We want to sell a ready-to-fly FPV racing quadcopter through hobby shops, to club racers who don't want to build their own. Plan on 2,000 a year, priced in the middle of the market. It's the 220 size, measured motor to motor across the diagonal, and takes the 5-inch propellers with a 5 mm bore that every shop stocks. Pilots bring their own battery: three or four lithium cells, up to 180 g, with an XT60 plug. They also bring a recording camera of 40 to 80 g that rides on top, and the footage mustn't be ruined by rotor shake. The live picture goes out on 5.8 GHz, and control comes in on 2.4 GHz. Pilots swap flight electronics, so keep the usual 30.5 mm board pattern.

Without battery and recording camera I want it under 420 g. Fully loaded, on four cells, it should pull at least four times its weight; size the frame for 10 N of pull at each corner. A heat lasts about three minutes on a 1500 mAh pack. The pilot's camera must tilt from level to 25 degrees, set at the field with one driver. With propellers and antenna on, the aircraft has to drop into a 350 x 300 x 130 mm crate compartment. It flies outdoors, lands in wet grass and hits gates most weekends. Owners mend it themselves with ordinary hand tools.

Our trade is small brushless motors and their speed controllers, so make those here. We can pay for small, simple moulds but nothing big, and final assembly is a few people with hand drivers and soldering irons.

## Design

**What has to fit between the propellers**

The 220 mm diagonal and the 5-inch propellers nearly fix the layout. A square pattern puts the motors 220/√2 = 155.6 mm apart, so each axis is 77.8 mm from the centreline. Take off a blade radius of 63.4 mm and the body may be only 28.8 mm wide. A board on the 30.5 mm pattern is 36 mm wide, so the square pattern is out.

I widen the pattern to 177 mm across and 131 mm along, which gives a diagonal of 220.2 mm. The discs clear each other by 4 mm, and clear a 43 mm top plate by 88.5 − 63.4 − 21.5 = 3.6 mm. The swept outline is 258 x 304 mm.

The body is a box: a floor plate, a top plate 25 mm above it on four aluminium standoffs, and a wall down each side. The battery lies on top, and both plates have slots for a strap that the pilot brings. The speed controllers could sit on the arms, in the propeller wash, but that is where a gate hits. I put all four inside, two ahead of the board stack and two behind, so the arms carry no electronics. Cooling pays for this, and how much is still open.

**Arms that must not lean into the body**

The floor and its four arms are one routed piece of 3 mm phenolic laminate. Bolt-on arms would be quicker to replace, but they put a joint where the bending is greatest and add screws to every build. The price is that one broken arm costs the owner a whole floor and a full strip-down.

At 10 N the worst section is at the arm's inner wire hole, 64 mm from the motor. The floor widens there, but I count only the 15.5 mm that the arm itself leaves beside the hole. The stress is then 10 × 64 / (15.5 × 3²/6) = 28 MPa, against roughly 100 MPa for the laminate. The hole's edge may double that to 55 MPa.

Stiffness decides the thickness. With E = 7 GPa and I = 23 × 3³/12 = 52 mm⁴, the tip rises 10 × 64³/(3EI) = 2.4 mm and tilts 10 × 64²/(2EI) = 0.057 rad. The blades run about 26 mm above the middle of the plate's thickness, so they lean 1.5 mm toward the body and about 2 mm of clearance remains. A 2 mm plate would tilt 3.4 times as far and lean about 5 mm, more than the gap.

Carbon sheet would be several times stiffer, but it costs too much for a mid-priced aircraft. That leaves a soft arm: with about 45 g at its tip it nods near 48 Hz. The rotors pass through that as they spin up. Whether the flight controller can be tuned round it is to be tested; if not, the arms must be thicker.

**A rotor that has to pull 6.2 N**

Loaded, the aircraft weighs 370 + 80 + 180 = 630 g, or 6.2 N, so four times that is 6.2 N of pull per rotor. Hover needs 1.55 N.

I use a 22 x 5 mm stator wound for 2300 rpm/V. On 14.8 V I expect about 25,500 rpm and 9 N from a three-blade propeller of 102 mm pitch. The diameter is fixed, so a third blade is how I gain area. The winding gives 60/(2π × 2300) = 0.0042 N m per ampere: 0.05 N m at a lasting 12 A and 0.083 N m at a 20 A peak.

Standing at full throttle, I estimate that the propeller asks for 27 A. That is above the peak rating, so not even seconds are safe: our speed controllers must limit each motor to 20 A in bursts and 12 A lasting, and to less when they run hot. That limit isn't in the model yet. Held to 20 A, the pull falls in proportion to about 6.7 N, still 4.3 times the weight; at 12 A it is 4 N, or 2.6 times. Hover takes 27 × 1.55/9 = 4.6 A.

The motor base is turned aluminium, with a 683 ball bearing at each end of its tube. Thrust lifts the shaft, so a clip and shim under the lower bearing carry the 10 N, small beside its static rating of over 100 N. The bell is an aluminium cap pressed into a mild-steel ring, and fingers on the cap space the 14 magnets while their glue sets. An M5 lock nut clamps the propeller, so a broken one comes off with one spanner.

A red nylon cup guards each motor, and its fin is the landing foot.

**Two cameras on one soft plate**

Bolted rigidly, a recording camera would feel the rotors directly. In the hover they turn at 25,500 × √(1.55/9) = 10,600 rpm, or 176 Hz. I stand a 60 x 38 mm plate on four hollow silicone balls of about 3 N/mm each. With 80 g of camera and about 15 g of plate, pilot's camera and fittings it bounces near 57 Hz, and with a 40 g camera near 74 Hz. Above those, little damped, it passes between a ninth and a quarter of the hover shake.

The pilot's camera hangs beneath the same plate in a moulded fork. One M2 screw squeezes the fork, and its nut is captive, so a single driver from the left sets the tilt. Flats on the camera's lug stop it at 0 and 30 degrees.

**Heat, wires and radios**

The power board and flight controller stack on 3 mm spacers and 10 mm pillars, well inside the 25 mm. Each controller lies on a 2 mm thermal pad over a PET film. The laminate beneath is a poor heat path: 0.003/(0.3 × 465 × 10⁻⁶) = 22 K/W through the thickness alone. Much of the heat must therefore leave in the air that enters at the open nose and passes the slotted walls. How hot the controllers then run isn't shown: their losses have to be worked out against the pads' 120 °C.

Phase wires dive through each arm, run beneath it under a cable tie, come up again and enter by a notch in the wall. The battery leads are 16 AWG and are tied to a bridge inside the body, so unplugging does not pull on solder. The same bridge carries the video antenna's jack on two steel pillars, which keeps antenna knocks off the transmitter board. The 2.4 GHz aerial leaves through the floor and lies in a nylon tube below the belly, away from the boards.

**Making and assembling 2,000**

All the flat plates are routed from sheet: there is no tool to pay for, and a changed hole costs nothing. The laminate's cut edges must then be sealed with lacquer, a step the model lacks. Walls, guards, propellers, dampers, camera parts and antenna cap repeat enough to earn small moulds. Motor parts come off our own lathes, and we wind the stators ourselves. Stator cores, bearings, magnets, lens, radios and connectors are bought.

Motors and guards go on first, then the wires. The power board, controllers and battery lead are soldered as one loom on the bench, lacquered and lowered in; the phase joints are brushed with lacquer once they are soldered. The flight controller, bridge, right wall and tail-lamp board follow. Both boards must be lacquered beforehand except for their sockets, a step the build order doesn't include so far. The top plate goes on while the left side is open, so a spanner can reach the antenna nut. Then come the left wall, the camera plate and the propellers. Changing an antenna later means taking off the left wall, which is eight screws.

**Against the brief**

- Size class, propellers, 30.5 mm boards, XT60, both radio bands: met. Three cells still give the transmitter about 10 V, and it needs 7.
- Mass under 420 g: 370 g by estimate, which leaves 50 g for the plugs called for below; not settled until weighed with them.
- Crate: met, at 304 x 258 x 115 mm in 350 x 300 x 130.
- 10 N per corner: strength met by calculation for a single pull, 55 MPa at the worst hole's edge against 100; repeated pulls are to be tested. The 2 mm left between blades and body is thin and has to be tested at full pull.
- Four times its weight: not shown. 4.3 times at 20 A, in bursts only, is an estimate less than a tenth over, before the plugs' weight. If the test falls short, the motors and their controllers need a higher peak rating.
- Three-minute heat: a mean of 25 A empties 1.5 Ah in 3.6 minutes. That leaves little reserve; to be tested.
- Tilt to 25 degrees with one driver: met, 0 to 30.
- Steady footage: to be tested with 40 g and 80 g cameras.
- Wet grass and gate strikes: to be tested. The motors and the body are open, and the laminate takes up damp at its cut edges. A wet short across the pack can start a fire, so the loom is lacquered; the other two boards, sockets excepted, and the edges must be too before release.
- Mending with hand tools: met for propellers, guards and walls. A motor, a controller or a broken arm also needs a soldering iron, and an arm is a long job. That misses the brief: the phase wires must end in plugs that pass the arm's wire holes, and the controllers' supply wires in keyed plugs, sleeved against the wet, for all of which room inside the walls has to be worked out.
- Own trade and small moulds: motors and speed controllers are made here. Stators bought ready wound would leave out a good part of our trade, so we wind them here too, on bought cores: 8,000 a year. The longest moulding is the 166 mm wall. Its screw holes need side cores; whether that is still simple, the toolmaker has to say.
- Price and assembly hours: not costed; both have to be worked out for 2,000 a year before we sell.

The weak spots I would test first are controller temperature at full throttle and the soft arms.

The model that follows doesn't have the plugs for the phase and supply wires, and I will not release it without them.

design.py (build123d, millimetres) builds the pieces and their assembly, and ends with product, the parts list, where each made piece names the folder of its shop programs. Part 1 of 2:

FILE: design.py
"""Nose toward -x, right side toward +y."""
import math

from build123d import *


# ---- Rotor pattern: rear right, front right, rear left, front left
MOTOR_X, MOTOR_Y = 65.5, 88.5
CORNERS = [(1, 1), (-1, 1), (1, -1), (-1, -1)]
BLADE_ANGLES = [46, 42, 63, 62]
ARM_SWEEP, ARM_W, ARM_LENGTH, ARM_TIP_D = 16, 23, 73, 31

# ---- Levels
DECK_Z, DECK_T, POST_H, PLATE_T, BALL_H = 16, 3, 25, 1.5, 8
FLOOR_Z = DECK_Z + DECK_T
ROOF_Z = FLOOR_Z + POST_H
TOP_Z = ROOF_Z + PLATE_T
SHELF_Z = TOP_Z + BALL_H

# ---- Plates
M3_CLEAR, M3_TAP, SMALL_CLEAR, SMALL_PILOT = 3.2, 2.5, 2.5, 1.6
DECK_HALF = [(-101, 0), (-101, 3), (-104.5, 12), (-104.5, 19.5), (-98.5, 23), (-88, 22), (-67, 22), (-58, 31), (-42, 31),
             (-33, 22), (-17, 22), (-12, 27), (33, 27), (42, 34), (59, 34), (69, 22), (76, 22), (79, 19), (79, 0)]
NOSE_WINDOW = (-95, -74, 25)                    # from x, to x, width
DECK_STRAP = (-8, 28, 23.4, 2.6)                # from x, to x, y, width
WIRE_HOLES, WIRE_HOLE = (18.8, 64.2), (4.8, 7.5)  # along the arm from the motor; length, width
TIE_AT, TIE_SPAN, TIE_HOLE = 40.5, 9, 3
MOTOR_PATTERN = {45: 9.5, 135: 8, 225: 9.5, 315: 8}  # 16 x 19 M3 motor pattern: angle, radius
CLIP_HOLE = 8
STACK_PITCH = 30.5                              # standard 30.5 mm board pattern
TOP_FROM, TOP_TO, TOP_W, FORK_TO, FORK_W, FORK_R = -101.5, 77.5, 43, -78, 19, 3
TOP_WINDOWS, TOP_WINDOW = (-4, 23.2), (20, 17)
STRAP_SLOT, STRAP_Y = (22.5, 2.8), 15.4
LEAD_WINDOW_AT, LEAD_WINDOW, EDGE_BREAK = (55.3, 13.4), (16.6, 8.6), 0.4
MID_SLOT, SIDE_SLOT, VENT_W = (-65, -28.5), (-62.7, -48, 9), 2.8
TIE_OFF = (-24.5, 9.7)
ANTENNA_X, ANTENNA_HOLE = 60, 10
POSTS = [(x, s * y) for x, y in ((-97.3, 16), (68.7, 13.7)) for s in (-1, 1)]
POST_D, POST_THREAD = 5, 7
DAMPERS = [(x, s * y) for x, y in ((-75.2, 12.6), (-41, 10.8)) for s in (-1, 1)]
DAMPER_NECK, DAMPER_BALL, DAMPER_COLLAR, DAMPER_FLANGE = 7, 13, (10, 1.4), (12.2, 1.2)
DAMPER_RINGS, DAMPER_RING_H = (10.2, 11, 11.7), 0.6  # diameters of the steps at each end of the ball
DAMPER_BORE, DAMPER_WALL = 4.8, 1.2
DAMPER_BELLY = DAMPER_BALL - 2 * DAMPER_WALL
SHELF_FROM, SHELF_TO, SHELF_W, SHELF_NOTCH = -92.7, -33, 38, (-68, -47.5, 3)
SHELF_HOLE, SHELF_SLOT = (-59, 9.5), (15.5, 13, 3.5)  # x, diameter; slot's distance from it, length, width

# ---- Side walls
WALL_Y, WALL_T, BOSS_D, BOSS_H, PILOT_DEPTH = 21, 1.5, 4.4, 7.5, 6
BOSS_XS, BOSS_Y = (-92.7, -36.2, 37, 69.3), WALL_Y - BOSS_D / 2
WALL_SCREWS = [(x, s * BOSS_Y) for s in (-1, 1) for x in BOSS_XS]
GILL_FROM, GILL_PITCH, GILL_COUNT, GILL_W, GILL_Z, GILL_SHORT = -86.3, 9.8, 16, 2.6, (5.3, 20), 10
NOTCH_X, NOTCH_W, NOTCH_H = 47.6, 10, 7.5
USB_WINDOW = (-13, 9, 9, 22.7)                  # from x, to x, from z, to z

# ---- Guards
FOOT_H, CUP_H, CUP_D, CUP_WALL, CUP_GAP, CUP_FLOOR_TO = 10, 16, 37.5, 1.9, 31, 11.6
FOOT_AT, FOOT_ROOT, FOOT_TIP = 13, (3, 19.5), (2.3, 8)
CUP_BOSS_D, CUP_RECESS_D, CUP_SEAT = 9.2, 6.4, 1.5
DRAFT = 1

# ---- 2205 motor, heights from the underside of its base
BASE_D, BASE_T, RIM_H, RIM_T, WIRE_GAP = 27.5, 3.5, 6, 1, 6.5
TUBE_D, TUBE_H, SHOULDER_D, TUBE_BORE = 8.96, 12.7, 10.5, 6.2
VENT_AT, VENT_D = 9.2, 5
BEARING_BORE, BEARING_D, BEARING_W = 3, 7, 3    # bearing 683
BALL_TRACK, BALL_D = 5, 1.2
BEARING_SEAT, JOURNAL_D = 6.99, 2.995           # outer rings pressed in; the shaft slides through
STATOR_Z, STATOR_D, STATOR_H, STATOR_BORE, TEETH, TOOTH_W = 7.2, 22, 5, 9, 12, 1.7
RING_Z, RING_H, RING_D, RING_BORE = 6.5, 8, 27.9, 25.9
MAGNETS, MAGNET_ARC, MAGNET_H, AIR_GAP = 14, 21, 5.5, 0.2
FINGER_H, POCKET_ARC, LEAD_IN = 1.2, 21.5, 0.3  # fingers on the cap's spigot space the magnets
SPIGOT_H, SPIGOT_D, SPIGOT_BORE, CAP_FLOOR, CAP_FLOOR_D, SEAT_Z, SEAT_D = 2, 25.94, 23.4, 15.3, 16, 18.8, 13
CAP_Z = RING_Z + RING_H
CAP_SHOULDER = (11.4, 17.2)
SPOKES, WINDOW_R, WINDOW_W, WINDOW_ARC = 5, 9.3, 4.4, 31
SHAFT_END, SHAFT_TOP, SHAFT_STEP_D, COLLAR_D, COLLAR_H, SHAFT_SEAT_D, THREAD_FROM = -2.1, 33.4, 4.2, 7, 1, 5.03, 22
GROOVE_D, GROOVE_W, CLIP_T = 2.3, 0.7, 0.6      # DIN 6799 size 2.3
SHIM_D, SHIM_T = 5, 0.3                         # keeps the clip off the outer ring; picked from 0.2 to 0.4 for 0.1 of end play
STUD_D, STUD_PITCH = 5, 0.8                     # M5 propeller stud

# ---- 5040 propeller
HUB_D, HUB_H, HUB_BORE, PROP_PITCH, ROOT_ANGLE, BLADES, BLADE_EDGE = 13.3, 7.5, 5.1, 102, 26, 3, 0.7
HUB_CORES = (4.5, 1.6, 5)                       # radius, diameter, depth
BLADE = [  # radius, leading edge, trailing edge, thickness, height of the flat face
    (4, 4.2, -4.2, 2.4, 3), (11, 5.7, -5, 2.2, 3), (19, 6.9, -5.4, 1.9, 3), (28, 7.5, -5.2, 1.7, 2.9), (38, 7.4, -4.6, 1.5, 3.5),
    (48, 6.6, -3.9, 1.3, 4.2), (56, 5.2, -3.2, 1.2, 4.7), (61, 3.6, -2.6, 1.1, 5), (63.4, 1.4, -2.2, 1, 5.1)]

# ---- Camera; the holder's z is the line of sight, its x is up, its origin the pivot
PIVOT_X, TILT, TILT_RANGE = -84.5, 20, (0, 30)
PIVOT_Z = 47.2
BRACKET_Y, BRACKET_BOSS, BRACKET_BOSS_H, BLOCK, FORK_GAP, LUG_R, PIVOT_HOLE = 10.5, 4.4, 3.3, (7.4, 10), 4.4, 3, 2.2
PIVOT_SEAT, PIVOT_SEAT_D, CHEEK_R = 4.6, 5, 3.5  # seat of the clamp screw
NUT_SEAT, NUT_POCKET = 3.6, 4.1                 # hexagon pocket that holds its M2 lock nut
FORK_DEPTH, STOP_W = 4.8, 2.4                   # two slits beside the stop let the cheeks close over the scatter of the moulds
LENS_DROP, LENS_D, LENS_FRONT, LENS_THREAD, LENS_PITCH = 16.2, 14, 8, 12, 0.5  # M12 x 0.5 lens mount
SLEEVE_D, SLEEVE_FRONT, CASE_FRONT, CASE_BACK, CASE_W, CASE_WALL = 15.6, 2.5, -5, -12, 19, 1.4
CASE_SCREW, SENSOR_T, LOCK_Z, LOCK_BOSS = 7, 1.2, -0.5, 9.3

# ---- Antenna; heights in the cap from the end of its neck
STEM_D, STEM_FROM, STEM_STRAIGHT, STEM_BEND, STEM_LEAN, STEM_SLEEVE = 4, 42, 19, 30.5, 9, 10
CAP_D, CAP_WALL, CAP_SEAM, CAP_H, NECK_D, NECK_H, CROWN_D = 34.6, 1.2, 11, 23.6, 8.2, 5, 19
CAP_PLAY = 0.12                                 # glue line between dish and dome
SHIELD_D, DIELECTRIC_D, CONDUCTOR_D = 3.58, 2.98, 0.92  # RG402
FEED_Z, LOBE_WIRE, LOBE_R, LOBE_ARC, LOBE_BEND, LOBE_TILT, LOBES = 10, 0.8, 13.8, 120, 1.2, 45, 3
SMA_D, SMA_PITCH, SMA_HEX, SMA_HEX_H, SMA_GRIP = 6.35, 0.706, 8, 6.5, 5.4  # SMA, 1/4-36; MIL-STD-348 keeps 5.54 of the jack free for the plug's nut
SMA_FLAT, SMA_HOLE, SMA_HOLE_FLAT, SMA_COLLAR, SMA_THREAD, SMA_NUT = 5.85, 6.5, 6, 2, 11, 1.8  # SMA bulkhead jack in its D-hole

# ---- Bridge that carries the antenna's jack and anchors the battery leads
BRIDGE_H, BRIDGE_W, BRIDGE_L, BRIDGE_BOSS_D = 10, 37, 11, 15
BRIDGE_Z = FLOOR_Z + BRIDGE_H
SMA_TOP = BRIDGE_Z + SMA_THREAD
BRIDGE_POSTS = [(ANTENNA_X, s * 15) for s in (-1, 1)]
LEAD_TIE = Location((37, 6, 0), (0, 0, 20))     # x runs along the leads
TONGUE_W, TONGUE_TIP, TONGUE_ROOT, WAIST = 11, 4.5, 5, (3.2, 7.8)
LEAD_D = 3.2                                    # 16 AWG

# ---- Boards and modules
BOARD_T, STACK_W, SPACER_D, SPACER_H, PILLAR_H, TAPE_T = 1.6, 36, 6, 3, 10, 2
LINER, LINER_T, LINER_R, LINER_NOTCH, PAD_T = (110.5, 32.8), 0.25, 1.5, 6.5, 2
POWER_Z = FLOOR_Z + SPACER_H
CONTROL_Z = POWER_Z + BOARD_T + PILLAR_H
ESC_Z = FLOOR_Z + LINER_T + PAD_T
STACK = [(a * STACK_PITCH / 2, b * STACK_PITCH / 2) for a, b in CORNERS]
ESC_L, ESC_W, ESC_X, ESC_Y = 31, 15, 39, 8.4
ESC_PHASE_PADS = [(13.2, y) for y in (-4.8, 0, 4.8)]
ESC_PLUS, ESC_MINUS, ESC_SIGNAL = (-13.2, 5), (-13.2, -5), -13.8
BATTERY_HOLE, FEED_HOLE, PHASE_HOLE = 2.85, 1.75, 1.6  # plated holes for a doubled end of 16 AWG, for 18 and for 20 AWG
FEED_X, FEED_YS, FEED_ARCH = 14, (6, 9.8), 6.2
BATTERY_PLUS, BATTERY_MINUS = (8.5, -3.2), (8.5, 3.2)
CONTROL_FEED_X, VIDEO_FEED, WIRE_PITCH = -15.8, (5.5, -15.8), 2.7
SOCKET_Y, SOCKET_RISE, SOCKET_MOUTH, SOCKET_PITCH = 7, 1.5, 17.3, 1  # JST SH
POWER_SOCKET_PITCH = 1.25                       # JST GH
VTX, VTX_SHIFT = (15, 22, 4.5), 3               # its middle lies behind its jack
VTX_Z = BRIDGE_Z - SMA_COLLAR - VTX[2]
RECEIVER, RECEIVER_X, RECEIVER_Z, TAPE = (12, 25, 4), -61.5, FLOOR_Z + TAPE_T, (12, 18)
AERIAL_AT, AERIAL_SWING, AERIAL_Z, AERIAL_BEND, AERIAL_L = (RECEIVER_X, 16.5), -20, 10.5, 5, 31  # a quarter wave at 2.4 GHz
TUBE_OD, TUBE_ID, TUBE_HOLE = 3, 2, 3.1         # aerial tube under the belly

# ---- Tail board
TAIL_X, TAIL_W, TAIL_H, TAIL_NECK_W = 72.6, 42, 15.3, 22
TAB_W, FOOT_TAB_W, FOOT_TAB_Y, TAB_SLOT, TAB_PLAY, SHOULDER_PLAY = 13, 7, 6.5, 1.8, 0.5, 0.3
COPPER_MARGIN = 1.5                             # bare laminate between its copper and the plates
LAMPS, LAMP_PITCH, LAMP_Z, TAIL_SOCKET = 7, 5.55, 7.3, (-5.5, 19.5)

# ---- XT60 battery plug
PLUG_AT, PLUG_YAW, PLUG_RISE, PLUG_ROLL = (100.5, 23.5, 55.6), 14, 11, 16
PLUG, PIN_PITCH, PIN_SLEEVE = (16.3, 15.6, 8.1), 7.2, 13

UP = (Align.CENTER, Align.CENTER, Align.MIN)
DOWN = (Align.CENTER, Align.CENTER, Align.MAX)
ARMS = [Location((a * MOTOR_X, b * MOTOR_Y, 0), (0, 0, b * (90 - a * ARM_SWEEP))) for a, b in CORNERS]  # x points outward
MOTOR_HOLES = [tuple(Vector(r, 0).rotate(Axis.Z, angle))[:2] for angle, r in MOTOR_PATTERN.items()]


def both_sides(x, y):
    return [(x, -y), (x, y)]


def turned(profile):
    """The half section of a round piece, from (radius, z) corners."""
    with BuildSketch(Plane.XZ) as section:
        with BuildLine():
            Polyline(*profile, close=True)
        make_face()
    return section.sketch


def tab_slot(width):
    """A slot for a tab of the tail board, with a relief at each end."""
    with BuildSketch() as slot:
        Rectangle(TAB_SLOT, width + TAB_PLAY - TAB_SLOT)
        with Locations(*both_sides(0, (width + TAB_PLAY - TAB_SLOT) / 2)):
            SlotOverall(2 * TAB_SLOT + 0.2, TAB_SLOT)
    return slot.sketch


# ---------------------------------------------------------------- Frame
def make_bottom_plate():
    slot = tab_slot(FOOT_TAB_W)
    with BuildPart() as plate:
        with BuildSketch() as outline:
            Polygon(*[(x, -y) for x, y in DECK_HALF[1:-1]], *DECK_HALF[-2:0:-1], align=None)
            with Locations(*ARMS):
                Rectangle(ARM_LENGTH, ARM_W, align=(Align.MAX, Align.CENTER))
                Circle(ARM_TIP_D / 2)
            fillet([v for v in outline.vertices() if MOTOR_Y / 2 < abs(v.Y) < MOTOR_Y], 12)
            fillet([v for v in outline.vertices() if abs(v.Y) < MOTOR_Y / 2], 3.5)
        extrude(amount=DECK_T)
        with BuildSketch():
            with Locations(((NOSE_WINDOW[0] + NOSE_WINDOW[1]) / 2, 0)):
                RectangleRounded(NOSE_WINDOW[1] - NOSE_WINDOW[0], NOSE_WINDOW[2], 2.5)
            with Locations(*both_sides((DECK_STRAP[0] + DECK_STRAP[1]) / 2, DECK_STRAP[2])):
                SlotOverall(DECK_STRAP[1] - DECK_STRAP[0], DECK_STRAP[3])
            with Locations(*both_sides(TAIL_X + BOARD_T / 2, FOOT_TAB_Y)):
                add(slot)
            with Locations(*ARMS):
                Circle(CLIP_HOLE / 2)
                with Locations(*[(-s, 0) for s in WIRE_HOLES]):
                    RectangleRounded(*WIRE_HOLE, 2)
        extrude(amount=DECK_T, mode=Mode.SUBTRACT)
        with Locations(*ARMS):
            with Locations(*MOTOR_HOLES):
                Hole(M3_CLEAR / 2)
            with Locations(*both_sides(-TIE_AT, TIE_SPAN / 2)):
                Hole(TIE_HOLE / 2)
        with Locations(*POSTS, *STACK, *BRIDGE_POSTS):
            Hole(M3_CLEAR / 2)
        with Locations(AERIAL_AT):
            Hole(TUBE_HOLE / 2)
        with Locations(*WALL_SCREWS):
            Hole(SMALL_CLEAR / 2)
    return plate.part


def lead_window(face):
    return face.inner_wires().sort_by_distance((*LEAD_WINDOW_AT, 0))[0]


def make_top_plate():
    slot = tab_slot(TAB_W)
    with BuildPart() as plate:
        with BuildSketch() as outline:
            with Locations(((TOP_FROM + TOP_TO) / 2, 0)):
                Rectangle(TOP_TO - TOP_FROM, TOP_W)
            chamfer(outline.vertices(), 3)
            with Locations((TOP_FROM, 0)):
                Rectangle(2 * (FORK_TO - TOP_FROM), FORK_W, mode=Mode.SUBTRACT)
            fillet([v for v in outline.vertices() if abs(v.X - FORK_TO) > 1], 2.5)
            fillet([v for v in outline.vertices() if abs(v.X - FORK_TO) < 1], FORK_R)
        extrude(amount=PLATE_T)
        with BuildSketch():
            with Locations(*[(x, 0) for x in TOP_WINDOWS]):
                RectangleRounded(*TOP_WINDOW, 2.5)
                with Locations(*both_sides(0, STRAP_Y)):
                    SlotOverall(*STRAP_SLOT)
            with Locations(*both_sides(*LEAD_WINDOW_AT)):
                RectangleRounded(*LEAD_WINDOW, 1.5)
            with Locations((sum(MID_SLOT) / 2, 0)):
                SlotOverall(MID_SLOT[1] - MID_SLOT[0], VENT_W)
            with Locations(*both_sides(sum(SIDE_SLOT[:2]) / 2, SIDE_SLOT[2])):
                SlotOverall(SIDE_SLOT[1] - SIDE_SLOT[0], VENT_W)
            with Locations((TAIL_X + BOARD_T / 2, 0)):
                add(slot)
        extrude(amount=PLATE_T, mode=Mode.SUBTRACT)
        chamfer(lead_window(plate.faces().sort_by(Axis.Z)[-1]).edges(), EDGE_BREAK)  # where the battery leads lie
        with Locations((ANTENNA_X, 0)):
            Hole(ANTENNA_HOLE / 2)
        with Locations(*DAMPERS):
            Hole(DAMPER_NECK / 2)
        with Locations(*POSTS):
            Hole(M3_CLEAR / 2)
        with Locations(*WALL_SCREWS, *both_sides(*TIE_OFF)):
            Hole(SMALL_CLEAR / 2)
    return plate.part


def make_camera_plate():
    with BuildPart() as plate:
        with BuildSketch() as outline:
            with Locations(((SHELF_FROM + SHELF_TO) / 2, 0)):
                Rectangle(SHELF_TO - SHELF_FROM, SHELF_W)
            chamfer(outline.vertices().group_by(Axis.X)[0], 4.5)
            chamfer(outline.vertices().group_by(Axis.X)[-1], 2)
            with Locations(*both_sides(sum(SHELF_NOTCH[:2]) / 2, SHELF_W / 2)):
                Rectangle(SHELF_NOTCH[1] - SHELF_NOTCH[0], 2 * SHELF_NOTCH[2], mode=Mode.SUBTRACT)
            fillet(outline.vertices(), 1.3)
            with Locations(*[(SHELF_HOLE[0] + s * SHELF_SLOT[0], 0) for s in (-1, 1)]):
                SlotOverall(*SHELF_SLOT[1:], mode=Mode.SUBTRACT)
        extrude(amount=PLATE_T)
        with Locations((SHELF_HOLE[0], 0)):
            Hole(SHELF_HOLE[1] / 2)
        with Locations(*DAMPERS):
            Hole(DAMPER_NECK / 2)
        with Locations(*both_sides(PIVOT_X, BRACKET_Y)):
            Hole(SMALL_CLEAR / 2)
    return plate.part


def make_antenna_bridge():
    """Its D-hole keeps the jack from turning; the battery leads are tied to the waist of its tongue."""
    with BuildSketch() as d_hole:
        Circle(SMA_HOLE / 2)
        with Locations((SMA_HOLE_FLAT - SMA_HOLE / 2, 0)):
            Rectangle(SMA_HOLE, SMA_HOLE, align=(Align.MIN, Align.CENTER), mode=Mode.SUBTRACT)
        fillet([v for v in d_hole.vertices() if abs(v.Y) > 1], 1.3)
    with BuildPart() as bridge:
        with BuildSketch() as outline:
            with Locations((ANTENNA_X, 0)):
                Rectangle(BRIDGE_L, BRIDGE_W)
                Circle(BRIDGE_BOSS_D / 2)
            tip = [tuple((LEAD_TIE * Pos(-TONGUE_TIP, s * TONGUE_W / 2)).position)[:2] for s in (1, -1)]
            Polygon(*tip, (ANTENNA_X, TONGUE_ROOT), (ANTENNA_X - BRIDGE_L / 2, BRIDGE_W / 2), align=None)
            fillet([v for v in outline.vertices() if abs(v.Y) > 0.1], 1.3)
            with Locations(*[LEAD_TIE * Pos(0, s * (WAIST[1] / 2 + WAIST[0])) for s in (-1, 1)]):
                RectangleRounded(WAIST[0], 2 * WAIST[0], 1.3, mode=Mode.SUBTRACT)
            with Locations((ANTENNA_X, 0)):
                add(d_hole.sketch, mode=Mode.SUBTRACT)
        extrude(amount=DECK_T)
        with Locations(*BRIDGE_POSTS):
            Hole(M3_CLEAR / 2)
    return bridge.part


def make_deck_liner():
    with BuildPart() as liner:
        with BuildSketch():
            RectangleRounded(*LINER, LINER_R)
            with Locations(*[(x, y + math.copysign(SPACER_D / 2, y)) for x, y in STACK]):
                SlotCenterToCenter(SPACER_D, LINER_NOTCH, rotation=90, mode=Mode.SUBTRACT)
        extrude(amount=LINER_T)
    return liner.part


def make_standoff():
    with BuildPart() as post:
        Cylinder(POST_D / 2, POST_H, align=UP)
        chamfer(post.edges().filter_by(GeomType.CIRCLE), 0.2)
        Hole(M3_TAP / 2)
        with Locations((0, 0, 0), (0, 0, POST_H - POST_THREAD)):
            Cylinder(3 / 2, POST_THREAD, align=UP, mode=Mode.SUBTRACT)
    return post.part


def pilot_hole():
    """Cored hole for a tapping screw, with a lead-in at its mouth."""
    r = SMALL_PILOT / 2
    section = turned([(0, 0), (r + 0.2, 0), (r, 0.3), (r - 0.03, PILOT_DEPTH), (0, PILOT_DEPTH)])
    with BuildPart() as hole:
        revolve(section, Axis.Z)
    return hole.part


WALL_PILOTS = [Location((x, BOSS_Y, z), (turn, 0, 0)) for z, turn in ((0, 0), (POST_H, 180)) for x in BOSS_XS]


def side_wall(usb):
    """The wall of the right side; with usb it has the window for the flight controller's plug."""
    pilot = pilot_hole()
    first, last = BOSS_XS[0], BOSS_XS[-1]
    gills = [GILL_FROM + k * GILL_PITCH for k in range(GILL_COUNT)]
    gills = [x for x in gills if min(abs(x - b) for b in BOSS_XS) > 3 and not (usb and USB_WINDOW[0] - 3 < x < USB_WINDOW[1] + 4)]
    with BuildPart() as wall:
        with BuildSketch():
            with Locations(((first + last) / 2, BOSS_Y)):
                SlotOverall(last - first + BOSS_D, BOSS_D)
            with Locations(((first + last) / 2, WALL_Y - WALL_T)):
                Rectangle(last - first + BOSS_D - 2 * WALL_T, BOSS_D, align=(Align.CENTER, Align.MAX), mode=Mode.SUBTRACT)
        extrude(amount=POST_H)
        with BuildSketch(Plane.XY, Plane.XY.offset(POST_H - BOSS_H)):  # screw bosses
            with Locations(*[(x, BOSS_Y) for x in BOSS_XS]):
                Circle(BOSS_D / 2)
            with Locations(*[(x, BOSS_Y) for x in BOSS_XS[1:-1]]):
                Rectangle(BOSS_D, BOSS_D / 2, align=(Align.CENTER, Align.MIN))
            with Locations((first + BOSS_D / 4, BOSS_Y), (last - BOSS_D / 4, BOSS_Y)):
                Rectangle(BOSS_D / 2, BOSS_D / 2, align=(Align.CENTER, Align.MIN))
        extrude(amount=BOSS_H)
        with BuildSketch(Plane.XZ):
            for x in gills:
                low = GILL_SHORT if abs(abs(x) - NOTCH_X) < NOTCH_W / 2 + GILL_W else GILL_Z[0]
                with Locations((x, (low + GILL_Z[1]) / 2)):
                    SlotOverall(GILL_Z[1] - low, GILL_W, rotation=90)
            with Locations((-NOTCH_X, 0), (NOTCH_X, 0)):
                RectangleRounded(NOTCH_W, 2 * NOTCH_H, 1.5)
            if usb:
                with Locations((sum(USB_WINDOW[:2]) / 2, sum(USB_WINDOW[2:]) / 2)):
                    RectangleRounded(USB_WINDOW[1] - USB_WINDOW[0], USB_WINDOW[3] - USB_WINDOW[2], 1.5)
        extrude(amount=-WALL_Y, mode=Mode.SUBTRACT)
        with Locations(*WALL_PILOTS):
            add(pilot, mode=Mode.SUBTRACT)
    return wall.part


def make_right_wall():
    return side_wall(usb=True)


def make_left_wall():
    plain = side_wall(usb=False)
    with BuildPart() as wall:
        add(plain)
        mirror(about=Plane.XZ, mode=Mode.REPLACE)
    return wall.part


def make_guard():
    """Cup round the motor, open toward the arm (-x), on a fin."""
    slope = math.tan(math.radians(DRAFT))
    r, seat = CUP_D / 2, DECK_Z - FOOT_H
    cup = turned([(0, 0), (r - slope * CUP_H, 0), (r, CUP_H), (r - CUP_WALL + 0.2, CUP_H), (r - CUP_WALL - slope * CUP_H + 0.2, CUP_WALL), (0, CUP_WALL)])
    with BuildPart() as guard:
        revolve(cup, Axis.Z)
        rings = guard.edges().filter_by(GeomType.CIRCLE).group_by(Axis.Z)
        fillet(rings[0], 1.5)
        fillet(guard.edges().filter_by(GeomType.CIRCLE).group_by(Axis.Z)[-1], 0.5)
        with BuildSketch(Plane.XY.offset(CUP_WALL)):
            with Locations((-CUP_D / 2, 0)):
                Rectangle(CUP_D, CUP_GAP)
        extrude(amount=CUP_H, taper=-DRAFT, mode=Mode.SUBTRACT)
        with BuildSketch():
            edge = [(-CUP_FLOOR_TO, 10), (-9.5, CUP_GAP / 2), (-CUP_D, CUP_GAP / 2)]
            Polygon(*edge, *[(x, -y) for x, y in reversed(edge)], align=None)
        extrude(amount=CUP_WALL, mode=Mode.SUBTRACT)
        with BuildSketch(Plane.XY.offset(CUP_WALL)):  # bosses under the arm
            with Locations(*MOTOR_HOLES):
                Circle(CUP_BOSS_D / 2)
        extrude(amount=seat - CUP_WALL, taper=DRAFT)
        for z, size in ((0, FOOT_ROOT), (-FOOT_H, FOOT_TIP)):
            with BuildSketch(Plane.XY.offset(z)):
                with Locations((FOOT_AT, 0)):
                    RectangleRounded(*size, 0.9)
        loft()
        fillet(guard.edges().group_by(Axis.Z)[0], 0.6)
        with Locations(*MOTOR_HOLES):
            Cone(CUP_RECESS_D / 2 + slope * (seat - CUP_SEAT), CUP_RECESS_D / 2, seat - CUP_SEAT, align=UP, mode=Mode.SUBTRACT)
            Cylinder(M3_CLEAR / 2 + 0.1, seat, align=UP, mode=Mode.SUBTRACT)
        Cylinder(CLIP_HOLE / 2 - 1.5, CUP_WALL, align=UP, mode=Mode.SUBTRACT)  # drain
    return guard.part


def make_damper():
    """Thin-walled ball of silicone, 30 Shore A, with a groove for a plate at each end; origin at its middle."""
    ball, plate = BALL_H / 2, BALL_H / 2 + PLATE_T
    collar = plate + DAMPER_COLLAR[1]
    end = collar + DAMPER_FLANGE[1]
    rings = [(d / 2, ball - k * DAMPER_RING_H) for i, d in enumerate(DAMPER_RINGS) for k in (i, i + 1)][-2::-1]
    button = [*rings, (DAMPER_NECK / 2, ball), (DAMPER_NECK / 2, plate), (DAMPER_COLLAR[0] / 2, plate),
              (DAMPER_COLLAR[0] / 2, collar), (DAMPER_FLANGE[0] / 2, collar), (DAMPER_FLANGE[0] / 2, end)]
    with BuildPart() as damper:
        with BuildSketch(Plane.XZ):
            with BuildLine():
                Polyline(*button, (0, end), (0, collar), (DAMPER_BORE / 2, collar), (DAMPER_BORE / 2, ball - 1))
                ThreePointArc((DAMPER_BORE / 2, ball - 1), (DAMPER_BELLY / 2, 0), (DAMPER_BORE / 2, 1 - ball))
                Polyline((DAMPER_BORE / 2, 1 - ball), (DAMPER_BORE / 2, -end), *[(r, -z) for r, z in reversed(button)])
                ThreePointArc((rings[0][0], -rings[0][1]), (DAMPER_BALL / 2, 0), rings[0])
            make_face()
        revolve(axis=Axis.Z)
    return damper.part


# ---------------------------------------------------------------- Motor and propeller
def make_motor_base():
    r, seat, bore = BASE_D / 2, BEARING_SEAT / 2, TUBE_BORE / 2
    section = turned([(seat + 0.3, 0), (r - 1.2, 0), (r, 1.2), (r, RIM_H), (r - RIM_T, RIM_H), (r - RIM_T, BASE_T), (SHOULDER_D / 2, BASE_T),
                      (SHOULDER_D / 2, STATOR_Z), (TUBE_D / 2, STATOR_Z), (TUBE_D / 2, TUBE_H - 0.3), (TUBE_D / 2 - 0.3, TUBE_H),
                      (seat + 0.3, TUBE_H), (seat, TUBE_H - 0.3), (seat, TUBE_H - BEARING_W), (bore, TUBE_H - BEARING_W),
                      (bore, BEARING_W), (seat, BEARING_W), (seat, 0.3)])
    with BuildPart() as base:
        revolve(section, Axis.Z)
        with Locations((-r, 0, BASE_T)):
            Box(6, WIRE_GAP, RIM_H, align=UP, mode=Mode.SUBTRACT)
        with Locations(*MOTOR_HOLES):
            Cylinder(3 / 2, BASE_T, align=UP, mode=Mode.SUBTRACT)
        with PolarLocations(VENT_AT, 3, -90, 270):
            Cylinder(VENT_D / 2, BASE_T, align=UP, mode=Mode.SUBTRACT)
    return base.part


def make_stator_core():
    with BuildPart() as core:
        with BuildSketch():
            Circle(STATOR_D / 2)
            Circle(STATOR_D / 2 - 0.8, mode=Mode.SUBTRACT)
            with PolarLocations(STATOR_D / 2, TEETH, 180 / TEETH):
                Rectangle(3, 1.4, mode=Mode.SUBTRACT)
            with PolarLocations(0, TEETH):
                Rectangle(STATOR_D / 2 - 0.4, TOOTH_W, align=(Align.MIN, Align.CENTER))
            Circle(STATOR_BORE / 2 + 1.3)
            Circle(STATOR_BORE / 2, mode=Mode.SUBTRACT)
        extrude(amount=STATOR_H)
    return core.part


def make_stator_winding():
    """Twelve coils and the wires that link them."""
    with BuildPart() as coil:
        for r, width in ((6.1, 2.9), (9.8, 4.6)):
            with BuildSketch(Plane.YZ.offset(r)):
                with Locations((0, STATOR_H / 2)):
                    RectangleRounded(width, STATOR_H + 3, 1.3)
        loft()
        Box(STATOR_D, TOOTH_W, STATOR_H, align=UP, mode=Mode.SUBTRACT)
    with BuildPart() as winding:
        with PolarLocations(0, TEETH):
            add(coil.part)
        with BuildSketch(Plane.XY.offset(-1.8)):
            Circle(7.4)
            Circle(6.4, mode=Mode.SUBTRACT)
        extrude(amount=1)
    return winding.part


def make_bearing_inner():
    with BuildPart() as ring:
        Cylinder(4.3 / 2, BEARING_W, align=UP)
        Hole(BEARING_BORE / 2)
        with Locations((0, 0, BEARING_W / 2)):
            Torus(BALL_TRACK / 2, BALL_D / 2 + 0.02, mode=Mode.SUBTRACT)
    return ring.part


def make_bearing_outer():
    """With its shields and the train of balls."""
    r = BEARING_D / 2
    section = turned([(r - 0.4, 0), (r, 0), (r, BEARING_W), (r - 0.4, BEARING_W), (r - 0.4, BEARING_W - 0.3), (2.2, BEARING_W - 0.3), (2.2, 0.3), (r - 0.4, 0.3)])
    with BuildPart() as ring:
        revolve(section, Axis.Z)
        with Locations((0, 0, BEARING_W / 2)):
            Torus(BALL_TRACK / 2, BALL_D / 2)
    return ring.part


def make_bell_cap():
    spigot, finger = CAP_Z - SPIGOT_H, SPIGOT_D / 2 - LEAD_IN
    tip, flank = spigot - FINGER_H, RING_D / 2 * math.tan(math.radians(POCKET_ARC / 2))
    with BuildPart() as cap:
        with BuildSketch(Plane.XZ):
            with BuildLine():
                Polyline((SEAT_D / 2, SEAT_Z), (STUD_D / 2, SEAT_Z), (STUD_D / 2, CAP_FLOOR + LEAD_IN), (STUD_D / 2 + LEAD_IN, CAP_FLOOR),
                         (CAP_FLOOR_D / 2, CAP_FLOOR), (SPIGOT_BORE / 2, CAP_Z), (SPIGOT_BORE / 2, tip), (finger, tip), (finger, spigot),
                         (SPIGOT_D / 2, spigot + LEAD_IN), (SPIGOT_D / 2, CAP_Z), (RING_D / 2, CAP_Z), (RING_D / 2, CAP_Z + 0.6))
                ThreePointArc((RING_D / 2, CAP_Z + 0.6), CAP_SHOULDER, (SEAT_D / 2, SEAT_Z))
            make_face()
        revolve(axis=Axis.Z)
        with BuildSketch(Plane.XY.offset(tip)):  # a pocket for each magnet
            with PolarLocations(0, MAGNETS):
                Polygon((RING_D / 4, -flank / 2), (RING_D / 2, -flank), (RING_D / 2, flank), (RING_D / 4, flank / 2), align=None)
        extrude(amount=FINGER_H, mode=Mode.SUBTRACT)
        with BuildSketch(Plane.XY.offset(spigot)):
            for k in range(SPOKES):
                with BuildLine(mode=Mode.PRIVATE) as path:
                    CenterArc((0, 0), WINDOW_R, k * 360 / SPOKES - WINDOW_ARC / 2, WINDOW_ARC)
                SlotArc(path.line.edge(), WINDOW_W)
        extrude(amount=SEAT_Z, dir=(0, 0, 1), mode=Mode.SUBTRACT)
    return cap.part


def make_rotor_ring():
    with BuildPart() as ring:
        Cylinder(RING_D / 2, RING_H, align=UP)
        Hole(RING_BORE / 2)
        chamfer(ring.edges().filter_by(GeomType.CIRCLE), 0.15)
    return ring.part


def make_magnet():
    inner, outer = STATOR_D / 2 + AIR_GAP, RING_BORE / 2 - 0.03
    section = turned([(inner, 0), (outer, 0), (outer, MAGNET_H), (inner, MAGNET_H)])
    with BuildPart() as magnet:
        revolve(section, Axis.Z, MAGNET_ARC)
    return magnet.part


def shaft_profile():
    """(radius, z) from the clip's end up to the stud's."""
    journal, groove, collar, stud = JOURNAL_D / 2, -SHIM_T - GROOVE_W, CAP_FLOOR - COLLAR_H, STUD_D / 2
    return [(journal - 0.3, SHAFT_END), (journal, SHAFT_END + 0.3), (journal, groove), (GROOVE_D / 2, groove), (GROOVE_D / 2, -SHIM_T), (journal, -SHIM_T),
            (journal, TUBE_H), (SHAFT_STEP_D / 2, TUBE_H), (SHAFT_STEP_D / 2, collar), (COLLAR_D / 2, collar), (COLLAR_D / 2, CAP_FLOOR),
            (SHAFT_SEAT_D / 2, CAP_FLOOR), (SHAFT_SEAT_D / 2, SEAT_Z - 0.3), (stud, SEAT_Z), (stud, SHAFT_TOP - 0.6), (stud - 0.6, SHAFT_TOP)]


def make_motor_shaft():
    section = turned([(0, SHAFT_END), *shaft_profile(), (0, SHAFT_TOP)])
    with BuildPart() as shaft:
        revolve(section, Axis.Z)
    return shaft.part


def make_shim():
    with BuildPart() as shim:
        Cylinder(SHIM_D / 2, SHIM_T, align=UP)
        Hole(BEARING_BORE / 2 + 0.03)
    return shim.part


def make_clip():
    with BuildPart() as clip:
        with BuildSketch():
            Circle(3)
            Circle(GROOVE_D / 2, mode=Mode.SUBTRACT)
            Rectangle(3, 1.9, align=(Align.MIN, Align.CENTER), mode=Mode.SUBTRACT)
        extrude(amount=CLIP_T)
    return clip.part


def blade_slope(radius):
    """The pitch, eased toward the root so that the blade stays within the hub's height."""
    return min(PROP_PITCH / (2 * math.pi * radius), math.tan(math.radians(ROOT_ANGLE)))


def make_propeller_ccw():
    with BuildPart() as blade:
        for radius, lead, trail, thick, height in BLADE:
            slope = blade_slope(radius)
            back = [(lead - part * (lead - trail), rise) for part, rise in ((0, BLADE_EDGE), (0.35, thick), (0.75, (2 * thick + BLADE_EDGE) / 3), (1, BLADE_EDGE))]
            nose, *crest, tail = [(y, height + slope * y + rise) for y, rise in back]
            with BuildSketch(Plane.YZ.offset(radius)):
                with BuildLine():
                    Polyline(tail, (trail, tail[1] - BLADE_EDGE), (lead, nose[1] - BLADE_EDGE), nose)
                    Spline(nose, *crest, tail)
                make_face()
        loft()
    with BuildPart() as propeller:
        Cone(HUB_D / 2, HUB_D / 2 - 0.15, HUB_H, align=UP)
        with PolarLocations(0, BLADES):
            add(blade.part)
        Cone(HUB_BORE / 2 + 0.1, HUB_BORE / 2, HUB_H, align=UP, mode=Mode.SUBTRACT)
        with PolarLocations(HUB_CORES[0], 2 * BLADES):
            Cone(HUB_CORES[1] / 2 + 0.05, HUB_CORES[1] / 2, HUB_CORES[2], align=UP, mode=Mode.SUBTRACT)
    return propeller.part


def make_propeller_cw():
    other_hand = make_propeller_ccw()
    with BuildPart() as propeller:
        add(other_hand)
        mirror(about=Plane.XZ, mode=Mode.REPLACE)
    return propeller.part


def make_propeller_nut():
    with BuildPart() as nut:
        Cylinder(5, 0.6, align=UP)
        with Locations((0, 0, 0.6)):
            Cone(5, 4, 0.8, align=UP)
        with BuildSketch():
            RegularPolygon(4, 6, major_radius=False)
        extrude(amount=4.2)
        Cylinder(3.8, 6.2, align=UP)
        fillet(nut.edges().group_by(Axis.Z)[-1], 0.9)
        Hole(STUD_D / 2)
    return nut.part


# ---------------------------------------------------------------- Camera
def make_camera_bracket():
    """Fork under the camera plate; origin on the pivot. Its cheeks spring shut on the lug, and a tongue between them stops the tilt."""
    top, roof = SHELF_Z - PIVOT_Z, LUG_R + 0.05
    with BuildPart() as bracket:
        with BuildSketch(Plane.XY.offset(top)):
            Rectangle(*BLOCK)
        extrude(amount=-top - CHEEK_R, taper=DRAFT)
        fillet(bracket.edges().filter_by(Axis.Y).group_by(Axis.Z)[0], CHEEK_R - 0.2)
        with BuildSketch(Plane.XY.offset(top)):
            SlotCenterToCenter(2 * BRACKET_Y, BRACKET_BOSS, rotation=90)
        extrude(amount=-PLATE_T)
        with Locations(*[(x, y, top) for x, y in both_sides(0, BRACKET_Y)]):
            Cone(BRACKET_BOSS / 2 - 0.15, BRACKET_BOSS / 2 - 0.05, BRACKET_BOSS_H, align=DOWN)
            Cone(SMALL_PILOT / 2 - 0.03, SMALL_PILOT / 2 + 0.03, BRACKET_BOSS_H, align=DOWN, mode=Mode.SUBTRACT)
        with BuildSketch(Plane.XY.offset(FORK_DEPTH)):
            Rectangle(2 * BLOCK[0], FORK_GAP - 0.03)
        extrude(amount=-FORK_DEPTH - 2 * LUG_R, taper=-0.6, mode=Mode.SUBTRACT)
        with BuildSketch(Plane.XY.offset(FORK_DEPTH)):
            Rectangle(BLOCK[0] - 0.3, STOP_W)
        extrude(amount=roof - FORK_DEPTH, taper=DRAFT)
        with BuildSketch(Plane.XZ.offset(PIVOT_SEAT)):
            Circle(PIVOT_SEAT_D / 2)
        extrude(amount=1, mode=Mode.SUBTRACT)
        with BuildSketch(Plane.XZ.offset(-NUT_SEAT)):
            RegularPolygon(NUT_POCKET / 2, 6, major_radius=False)
        extrude(amount=-2, mode=Mode.SUBTRACT)
        Cylinder(PIVOT_HOLE / 2, 2 * BLOCK[1], rotation=(90, 0, 0), mode=Mode.SUBTRACT)
    return bracket.part


def lens_holder_blank():
    """The holder as moulded. Two flats on its lug meet the fork's tongue at the ends of the tilt."""
    end = math.radians(TILT_RANGE[1])
    touch = (LUG_R * math.cos(end), LUG_R * math.sin(end))
    toe = (touch[0] - CHEEK_R * math.sin(end), touch[1] + CHEEK_R * math.cos(end))
    root = SLEEVE_D / 2 - LENS_DROP - 1
    with BuildPart() as holder:
        with BuildSketch(Plane.XY.offset(CASE_BACK)):
            with Locations((-LENS_DROP, 0)):
                RectangleRounded(CASE_W, CASE_W, 2.5)
        extrude(amount=CASE_FRONT - CASE_BACK, taper=DRAFT)
        with Locations((-LENS_DROP, 0, CASE_FRONT)):
            Cone(SLEEVE_D / 2 + 0.15, SLEEVE_D / 2, SLEEVE_FRONT - CASE_FRONT, align=UP)
        with BuildSketch(Plane.XZ):
            with BuildLine():
                Polyline((LUG_R, 0), (LUG_R, -2.7), (0, CASE_FRONT), (root, CASE_FRONT), (root, SLEEVE_FRONT), (root + 1.5, SLEEVE_FRONT), (-1.5, toe[1]), toe, touch)
                RadiusArc(touch, (LUG_R, 0), LUG_R)
            make_face()
        extrude(amount=FORK_GAP / 2, both=True)
        with BuildSketch(Plane.XY.offset(CASE_FRONT)):  # rib for the lock screw
            with Locations((-LENS_DROP - LOCK_BOSS, 0)):
                Rectangle(3, BRACKET_BOSS, align=(Align.MIN, Align.CENTER))
        extrude(amount=SLEEVE_FRONT - CASE_FRONT, taper=DRAFT)
        Cylinder(PIVOT_HOLE / 2, 2 * FORK_GAP, rotation=(90, 0, 0), mode=Mode.SUBTRACT)
        with BuildSketch(Plane.XY.offset(CASE_BACK)):  # room of the sensor
            with Locations((-LENS_DROP, 0)):
                RectangleRounded(CASE_W - 2 * CASE_WALL, CASE_W - 2 * CASE_WALL, 1.2)
        extrude(amount=CASE_FRONT - CASE_BACK - CASE_WALL, taper=DRAFT, mode=Mode.SUBTRACT)
        with Locations((-LENS_DROP, 0, CASE_BACK)):
            with Locations((CASE_SCREW, CASE_SCREW), (-CASE_SCREW, -CASE_SCREW)):
                Cone(BRACKET_BOSS / 2 - 0.2, BRACKET_BOSS / 2 - 0.1, CASE_FRONT - CASE_BACK - CASE_WALL, align=UP)
                Cone(SMALL_PILOT / 2 + 0.04, SMALL_PILOT / 2 - 0.04, PILOT_DEPTH - 0.4, align=UP, mode=Mode.SUBTRACT)
        with Locations((-LENS_DROP, 0, CASE_FRONT - CASE_WALL)):
            Cone(LENS_THREAD / 2 - 0.4, LENS_THREAD / 2 - 0.5, SLEEVE_FRONT - CASE_FRONT + CASE_WALL, align=UP, mode=Mode.SUBTRACT)
    return holder.part


def make_lens_holder():
    blank = lens_holder_blank()
    with BuildPart() as holder:
        add(blank)
        with Locations((-LENS_DROP, 0, 0)):
            Hole(LENS_THREAD / 2)
        with Locations((-LENS_DROP, 0, LOCK_Z)):
            Cylinder(SMALL_PILOT / 2, CASE_W, rotation=(0, -90, 0), align=UP, mode=Mode.SUBTRACT)
    return holder.part


def make_lens():
    r, thread = LENS_D / 2, LENS_THREAD / 2
    section = turned([(0, CASE_FRONT - 1), (thread, CASE_FRONT - 1), (thread, SLEEVE_FRONT + 1), (r, SLEEVE_FRONT + 1), (r, LENS_FRONT - 0.3), (r - 0.3, LENS_FRONT),
                      (r - 1, LENS_FRONT), (r - 2.5, LENS_FRONT - 1.2), (0, LENS_FRONT - 1.2)])
    with BuildPart() as lens:
        revolve(section, Axis.Z)
        with Locations((0, 0, LENS_FRONT - 7.4)):
            Sphere(7, arc_size1=50, align=None)
    return lens.part


def make_sensor_board():
    with BuildPart() as board:
        with BuildSketch():
            RectangleRounded(CASE_W, CASE_W, 2.5)
        extrude(amount=-SENSOR_T)
        with Locations((CASE_SCREW, CASE_SCREW), (-CASE_SCREW, -CASE_SCREW)):
            Hole(SMALL_CLEAR / 2)
        Box(8, 8, 1.2, align=UP)
        with Locations((0, 0, -SENSOR_T)):
            Box(4, 7, 3, align=DOWN)
    return board.part


# ---------------------------------------------------------------- Antenna
STEM_R = STEM_BEND / math.radians(STEM_LEAN)
NECK = Pos(ANTENNA_X + STEM_R, 0, STEM_FROM + STEM_STRAIGHT) * Rot(0, STEM_LEAN, 0) * Pos(-STEM_R, 0, 0)


def make_antenna_stem():
    """Semi-rigid coax, bent back by hand, with its shield, dielectric and centre conductor bared in the cap."""
    neck = Pos(-ANTENNA_X, 0, -STEM_FROM) * NECK
    steps = [(STEM_D, 0, FEED_Z - 2), (SHIELD_D, FEED_Z - 2, FEED_Z + 1), (DIELECTRIC_D, FEED_Z + 1, FEED_Z + 1.6), (CONDUCTOR_D, FEED_Z + 1.6, FEED_Z + 3.6)]
    tip = turned([(0, 0), *[(d / 2, z) for d, *ends in steps for z in ends], (0, steps[-1][-1])])
    with BuildPart() as bared:
        revolve(tip, Axis.Z)
    with BuildPart() as stem:
        with BuildLine():
            Line((0, 0, 0), (0, 0, STEM_STRAIGHT))
            TangentArc((0, 0, STEM_STRAIGHT), neck.position, tangent=(0, 0, 1))
        with BuildSketch():
            Circle(STEM_D / 2)
        sweep()
        with Locations(neck):
            add(bared.part)
    return stem.part


def make_stem_sleeve():
    with BuildPart() as sleeve:
        Cylinder(STEM_D / 2 + 0.5, STEM_SLEEVE, align=UP)
        Hole(STEM_D / 2)
    return sleeve.part


def make_antenna_plug():
    with BuildPart() as plug:
        with BuildSketch():
            RegularPolygon(SMA_HEX / 2, 6, major_radius=False)
        extrude(amount=SMA_HEX_H)
        Cylinder(2.8, STEM_FROM - SMA_TOP + SMA_GRIP, align=UP)
        Cylinder(SMA_D / 2, SMA_GRIP, align=UP, mode=Mode.SUBTRACT)
    return plug.part


def make_antenna_dish():
    r, neck, bore = CAP_D / 2, NECK_D / 2, STEM_D / 2 + 0.1
    with BuildPart() as dish:
        with BuildSketch(Plane.XZ):
            with BuildLine():
                Polyline((neck, NECK_H), (neck - 0.2, 1.2), (neck - 1.1, 0), (bore, 0), (bore, NECK_H + CAP_WALL), (neck, NECK_H + CAP_WALL))
                RadiusArc((neck, NECK_H + CAP_WALL), (r - CAP_WALL - 1.2, CAP_SEAM - 1.3), -45)
                Polyline((r - CAP_WALL - 1.2, CAP_SEAM - 1.3), (r - CAP_WALL - 1.2, CAP_SEAM + 1.5), (r - CAP_WALL - CAP_PLAY - 0.06, CAP_SEAM + 1.5),
                         (r - CAP_WALL - CAP_PLAY, CAP_SEAM), (r, CAP_SEAM))
                RadiusArc((r, CAP_SEAM), (r - 1.6, CAP_SEAM - 2.4), 2.8)
                RadiusArc((r - 1.6, CAP_SEAM - 2.4), (neck, NECK_H), 45)
            make_face()
        revolve(axis=Axis.Z)
    return dish.part


def make_antenna_dome():
    r, skirt, crown = CAP_D / 2, CAP_SEAM + 2.8, CAP_H - 2.4
    with BuildPart() as dome:
        with BuildSketch(Plane.XZ):
            with BuildLine():
                Polyline((r - CAP_WALL - 0.1, skirt - 0.4), (r - CAP_WALL, CAP_SEAM), (r, CAP_SEAM), (r - 0.2, skirt))
                RadiusArc((r - 0.2, skirt), (CROWN_D / 2 + 0.3, crown - 0.1), -26)
                Polyline((CROWN_D / 2 + 0.3, crown - 0.1), (CROWN_D / 2, crown - 0.3), (CROWN_D / 2 - 0.2, crown + 0.1))
                TangentArc((0, CAP_H), (CROWN_D / 2 - 0.2, crown + 0.1), tangent=(1, 0))
                Line((0, CAP_H), (0, CAP_H - CAP_WALL))
                TangentArc((0, CAP_H - CAP_WALL), (CROWN_D / 2 - 0.5, crown - CAP_WALL), tangent=(1, 0))
                RadiusArc((CROWN_D / 2 - 0.5, crown - CAP_WALL), (r - CAP_WALL - 0.1, skirt - 0.4), 25)
            make_face()
        revolve(axis=Axis.Z)
    return dome.part


LOBE_OFFSET = (SHIELD_D + LOBE_WIRE) / 2
LOBE_START = -0.8                               # the lower leg laps past the shield


def lobe_path():
    """One wavelength at 5.8 GHz, 51.7 mm from joint to joint: a leg that lies against the shield, a half-wave arc, and a leg to the centre conductor."""
    tilt = math.radians(LOBE_TILT)
    feed = Vector(0, LOBE_OFFSET / math.cos(tilt))
    corner = Vector(LOBE_R, 0).rotate(Axis.Z, LOBE_ARC)
    leg = (corner - feed).normalized()
    rise = leg.Y * math.sin(tilt)
    end = feed + leg * (CONDUCTOR_D + LOBE_WIRE * rise) / 2 / math.sqrt(1 - rise ** 2)
    with BuildSketch() as sector:
        with BuildLine():
            Polyline(corner, end, (LOBE_START, 0), (LOBE_R, 0))
            RadiusArc((LOBE_R, 0), corner, -LOBE_R)
        make_face()
        fillet([v for v in sector.vertices() if Vector(v).length > LOBE_R / 2], LOBE_BEND)
    return Wire(sector.edges().sort_by_distance((end + Vector(LOBE_START, 0)) / 2)[1:])


def make_antenna_lobe():
    path = lobe_path()
    with BuildPart() as lobe:
        with BuildSketch(Plane.YZ.offset(LOBE_START)):
            Circle(LOBE_WIRE / 2)
        sweep(path=path)
    return lobe.part


# ---------------------------------------------------------------- Boards and modules
def stack_board():
    with BuildPart() as board:
        with BuildSketch():
            RectangleRounded(STACK_W, STACK_W, 2.5)
        extrude(amount=BOARD_T)
        with Locations(*STACK):
            Hole(M3_CLEAR / 2)
    return board.part


def make_power_board():
    blank = stack_board()
    with BuildPart() as board:
        add(blank)
        with Locations(BATTERY_PLUS, BATTERY_MINUS):
            Hole(BATTERY_HOLE / 2)
        with Locations(*[(a * FEED_X, b * y) for a, b in CORNERS for y in FEED_YS]):
            Hole(FEED_HOLE / 2)
    return board.part


def make_flight_controller():
    return stack_board()


def make_speed_controller():
    with BuildPart() as board:
        with BuildSketch():
            RectangleRounded(ESC_L, ESC_W, 1)
        extrude(amount=BOARD_T)
        with Locations(ESC_PLUS, ESC_MINUS):
            Hole(FEED_HOLE / 2)
        with Locations(*ESC_PHASE_PADS):
            Hole(PHASE_HOLE / 2)
    return board.part


def make_tail_board():
    with BuildPart() as board:
        with BuildSketch() as outline:
            for width, height in ((TAIL_W, TAIL_H), (TAIL_NECK_W, POST_H - SHOULDER_PLAY), (TAB_W, POST_H + PLATE_T - 0.1)):
                Rectangle(width, height, align=(Align.CENTER, Align.MIN))
            with Locations((-FOOT_TAB_Y, 0), (FOOT_TAB_Y, 0)):
                Rectangle(FOOT_TAB_W, DECK_T - 0.3, align=(Align.CENTER, Align.MAX))
            fillet([v for v in outline.vertices() if abs(v.Y - TAIL_H) < 0.01], 0.6)
            roots = [(TAB_W / 2 + 0.6, POST_H - SHOULDER_PLAY), (FOOT_TAB_Y + FOOT_TAB_W / 2 + 0.6, 0), (FOOT_TAB_Y - FOOT_TAB_W / 2 - 0.6, 0)]
            with Locations(*[(s * x, y) for x, y in roots for s in (-1, 1)]):  # router reliefs at the tabs
                Circle(0.6, mode=Mode.SUBTRACT)
        extrude(amount=BOARD_T)
    return board.part

def make_video_transmitter():
    """Origin under its jack, by which it hangs from the bridge."""
    with BuildPart() as module:
        with Locations((VTX_SHIFT, 0)):
            Box(*VTX[:2], 1.2, align=UP)
            Box(VTX[0] - 1, VTX[1] - 2, VTX[2], align=UP)
    return module.part


JACK_H = SMA_TOP - BRIDGE_Z + SMA_COLLAR


def make_antenna_jack():
    with BuildPart() as jack:
        with BuildSketch():
            RegularPolygon(SMA_HEX / 2, 6, major_radius=False, rotation=30)
        extrude(amount=SMA_COLLAR)
        Cylinder(SMA_D / 2, JACK_H, align=UP)
        with Locations((SMA_FLAT - SMA_D / 2, 0, SMA_COLLAR)):
            Box(1, SMA_D, JACK_H, align=(Align.MIN, Align.CENTER, Align.MIN), mode=Mode.SUBTRACT)
    return jack.part


def make_receiver():
    with BuildPart() as module:
        Box(*RECEIVER, align=UP)
        fillet(module.edges().filter_by(Axis.Y), 1)
    return module.part


def make_aerial_tube():
    low = AERIAL_Z - FLOOR_Z
    with BuildPart() as tube:
        with BuildLine():
            FilletPolyline((0, 0, 0), (0, 0, low), (AERIAL_BEND + AERIAL_L + 1, 0, low), radius=AERIAL_BEND)
        with BuildSketch():
            Circle(TUBE_OD / 2)
            Circle(TUBE_ID / 2, mode=Mode.SUBTRACT)
        sweep()
    return tube.part


def make_pad(length, width, thickness):
    with BuildPart() as pad:
        Box(length, width, thickness, align=UP)
    return pad.part


def make_battery_plug():
    """XT60 male housing along x; minus lies on the chamfered side."""
    length, width, height = PLUG
    with BuildPart() as plug:
        with BuildSketch(Plane.YZ) as outside:
            Rectangle(width, height)
            chamfer(outside.vertices().group_by(Axis.X)[-1], 2.4)
            fillet(outside.vertices(), 0.5)
        extrude(amount=length)
        with BuildSketch(Plane.YZ.offset(length)) as mouth:
            Rectangle(width - 1.6, height - 1.6)
            chamfer(mouth.vertices().group_by(Axis.X)[-1], 1.9)
        extrude(amount=-8, mode=Mode.SUBTRACT)
        with Locations(*[(4, -1, s * height / 2) for s in (-1, 1)]):
            Box(5.5, 10.5, 0.6, mode=Mode.SUBTRACT)
        with BuildSketch(Plane.YZ):
            with GridLocations(PIN_PITCH, 0, 2, 1):
                Circle(3.5 / 2)
        extrude(amount=length, mode=Mode.SUBTRACT)
    return plug.part


def make_plug_pin():
    with BuildPart() as pin:
        with BuildSketch(Plane.YZ):
            Circle(3.5 / 2)
        extrude(amount=PLUG[0] - 1)
        fillet(pin.edges().group_by(Axis.X)[-1], 0.8)
        with Locations((PLUG[0], 0, 0)):
            Box(11, 0.4, 4, mode=Mode.SUBTRACT)
            Box(11, 4, 0.4, mode=Mode.SUBTRACT)
    return pin.part


def make_pin_sleeve():
    section = turned([(0, 0), (2.5, 0), (2.5, 3), (2, 5), (1.9, PIN_SLEEVE), (0, PIN_SLEEVE)])
    with BuildPart() as sleeve:
        revolve(section, Axis.Z)
    return sleeve.part


# ---------------------------------------------------------------- Fasteners
def make_button_screw(length):
    with BuildPart() as screw:
        with BuildSketch(Plane.XZ):
            with BuildLine():
                Polyline((1.3, 1.65), (0, 1.65), (0, -length), (1.2, -length), (1.5, 0.3 - length), (1.5, 0), (2.85, 0), (2.85, 0.3))
                RadiusArc((2.85, 0.3), (1.3, 1.65), -3)
            make_face()
        revolve(axis=Axis.Z)
        with BuildSketch(Plane.XY.offset(1.65)):
            RegularPolygon(1, 6, major_radius=False)
        extrude(amount=-1.1, mode=Mode.SUBTRACT)
    return screw.part


def make_pan_screw(length, head, point):
    section = turned([(0, -length), (0.2 if point > 1 else 0.75, -length), (1, point - length), (1, 0), (head / 2, 0), (head / 2, 0.8), (head / 2 - 0.25, 1.3), (1.2, 1.6), (0, 1.6)])
    with BuildPart() as screw:
        revolve(section, Axis.Z)
        with Locations((0, 0, 1.6)):
            Box(2, 0.5, 1.8, mode=Mode.SUBTRACT)
            Box(0.5, 2, 1.8, mode=Mode.SUBTRACT)
    return screw.part


def make_hex(flats, height, thread):
    with BuildPart() as nut:
        with BuildSketch():
            RegularPolygon(flats / 2, 6, major_radius=False)
        extrude(amount=height)
        Hole(thread / 2)
    return nut.part


def make_pivot_nut():
    with BuildPart() as nut:
        with BuildSketch():
            RegularPolygon(2, 6, major_radius=False)
        extrude(amount=1.6)
        Cylinder(1.9, 2.2, align=UP)
        Hole(1)
    return nut.part


def make_nylon_screw(length):
    section = turned([(0, -length), (1.2, -length), (1.5, 0.3 - length), (1.5, 0), (2.8, 0), (2.8, 1.3), (2.4, 2), (1.6, 2.4), (0, 2.4)])
    with BuildPart() as screw:
        revolve(section, Axis.Z)
        with Locations((0, 0, 2.4)):
            Box(3, 0.7, 3, mode=Mode.SUBTRACT)
            Box(0.7, 3, 3, mode=Mode.SUBTRACT)
    return screw.part


def make_spacer():
    with BuildPart() as spacer:
        Cylinder(SPACER_D / 2, SPACER_H, align=UP)
        Hole(M3_CLEAR / 2)
    return spacer.part


def make_cable_tie(bundle):
    """Closed round a web of the plate and a bundle of wires of that height beneath it; origin on the plate's underside."""
    with BuildPart() as tie:
        with BuildSketch(Plane.YZ):
            with Locations((0, (DECK_T + 0.4 - bundle) / 2)):
                RectangleRounded(TIE_SPAN + 1, DECK_T + bundle + 2.4, 2)
                RectangleRounded(TIE_SPAN - 1, DECK_T + bundle + 0.4, 1, mode=Mode.SUBTRACT)
        extrude(amount=1.25, both=True)
        with Locations((0, 0, -bundle - 0.5)):
            Box(4.4, 4, 4.6, align=DOWN)
    return tie.part


if __name__ == "__main__":
    FLIP = Rot(180, 0, 0)
    motors = [arm * Pos(0, 0, FLOOR_Z) for arm in ARMS]
    rotors = [Pos(a * MOTOR_X, b * MOTOR_Y, FLOOR_Z) * Rot(0, 0, angle) for (a, b), angle in zip(CORNERS, BLADE_ANGLES)]
    escs = [Pos(a * ESC_X, b * ESC_Y, ESC_Z) * Rot(0, 0, 90 - 90 * a) for a, b in CORNERS]
    lead_tie = Pos(0, 0, BRIDGE_Z + DECK_T) * LEAD_TIE
    aerial_exit = Pos(AERIAL_AT) * Rot(0, 0, AERIAL_SWING)
    pivot = Pos(PIVOT_X, 0, PIVOT_Z)
    camera = pivot * Rot(0, TILT - 90, 0)
    sight = camera * Pos(-LENS_DROP, 0, 0)
    tail = Plane((TAIL_X, 0, FLOOR_Z), x_dir=(0, 1, 0), z_dir=(1, 0, 0)).location
    plug = Pos(PLUG_AT) * Rot(0, 0, PLUG_YAW) * Rot(0, -PLUG_RISE, 0) * Rot(PLUG_ROLL, 0, 0)
    pins = [plug * Pos(x, y, 0) for x, y in both_sides(0, PIN_PITCH / 2)]
    bearing_zs = (0, TUBE_H - BEARING_W)

    standoff, guard, damper, base = make_standoff(), make_guard(), make_damper(), make_motor_base()
    core, winding, inner, outer = make_stator_core(), make_stator_winding(), make_bearing_inner(), make_bearing_outer()
    cap, ring, magnet, shaft, clip = make_bell_cap(), make_rotor_ring(), make_magnet(), make_motor_shaft(), make_clip()
    cw, ccw, nut, lobe = make_propeller_cw(), make_propeller_ccw(), make_propeller_nut(), make_antenna_lobe()
    esc, pad, tie, spacer, shim = make_speed_controller(), make_pad(ESC_L, ESC_W, PAD_T), make_cable_tie(1.8), make_spacer(), make_shim()
    pillar, bridge_pillar = make_hex(5.5, PILLAR_H, 3), make_hex(5.5, BRIDGE_H, 3)
    m3x6, m3x8 = (make_button_screw(length) for length in (6, 8))
    nylon6, nylon12 = (make_nylon_screw(length) for length in (6, 12))
    tap6, tap8 = (make_pan_screw(length, 3.8, 1.6) for length in (6, 8))
    pin, pin_sleeve = make_plug_pin(), make_pin_sleeve()

    assembly = Compound(children=[
        Pos(0, 0, DECK_Z) * make_bottom_plate(),  # Bottom plate-1
        Pos(0, 0, ROOF_Z) * make_top_plate(),  # Top plate-1
        Pos(0, 0, SHELF_Z) * make_camera_plate(),  # Camera plate-1
        Pos(0, 0, FLOOR_Z) * make_left_wall(),  # Left wall-1
        Pos(0, 0, FLOOR_Z) * make_right_wall(),  # Right wall-1
        *[Pos(x, y, FLOOR_Z) * standoff for x, y in POSTS],  # Standoff
        *[Pos(x, y, TOP_Z + BALL_H / 2) * damper for x, y in DAMPERS],  # Damper
        *[arm * Pos(0, 0, FOOT_H) * guard for arm in ARMS],  # Guard
        *[m * base for m in motors],  # Motor base
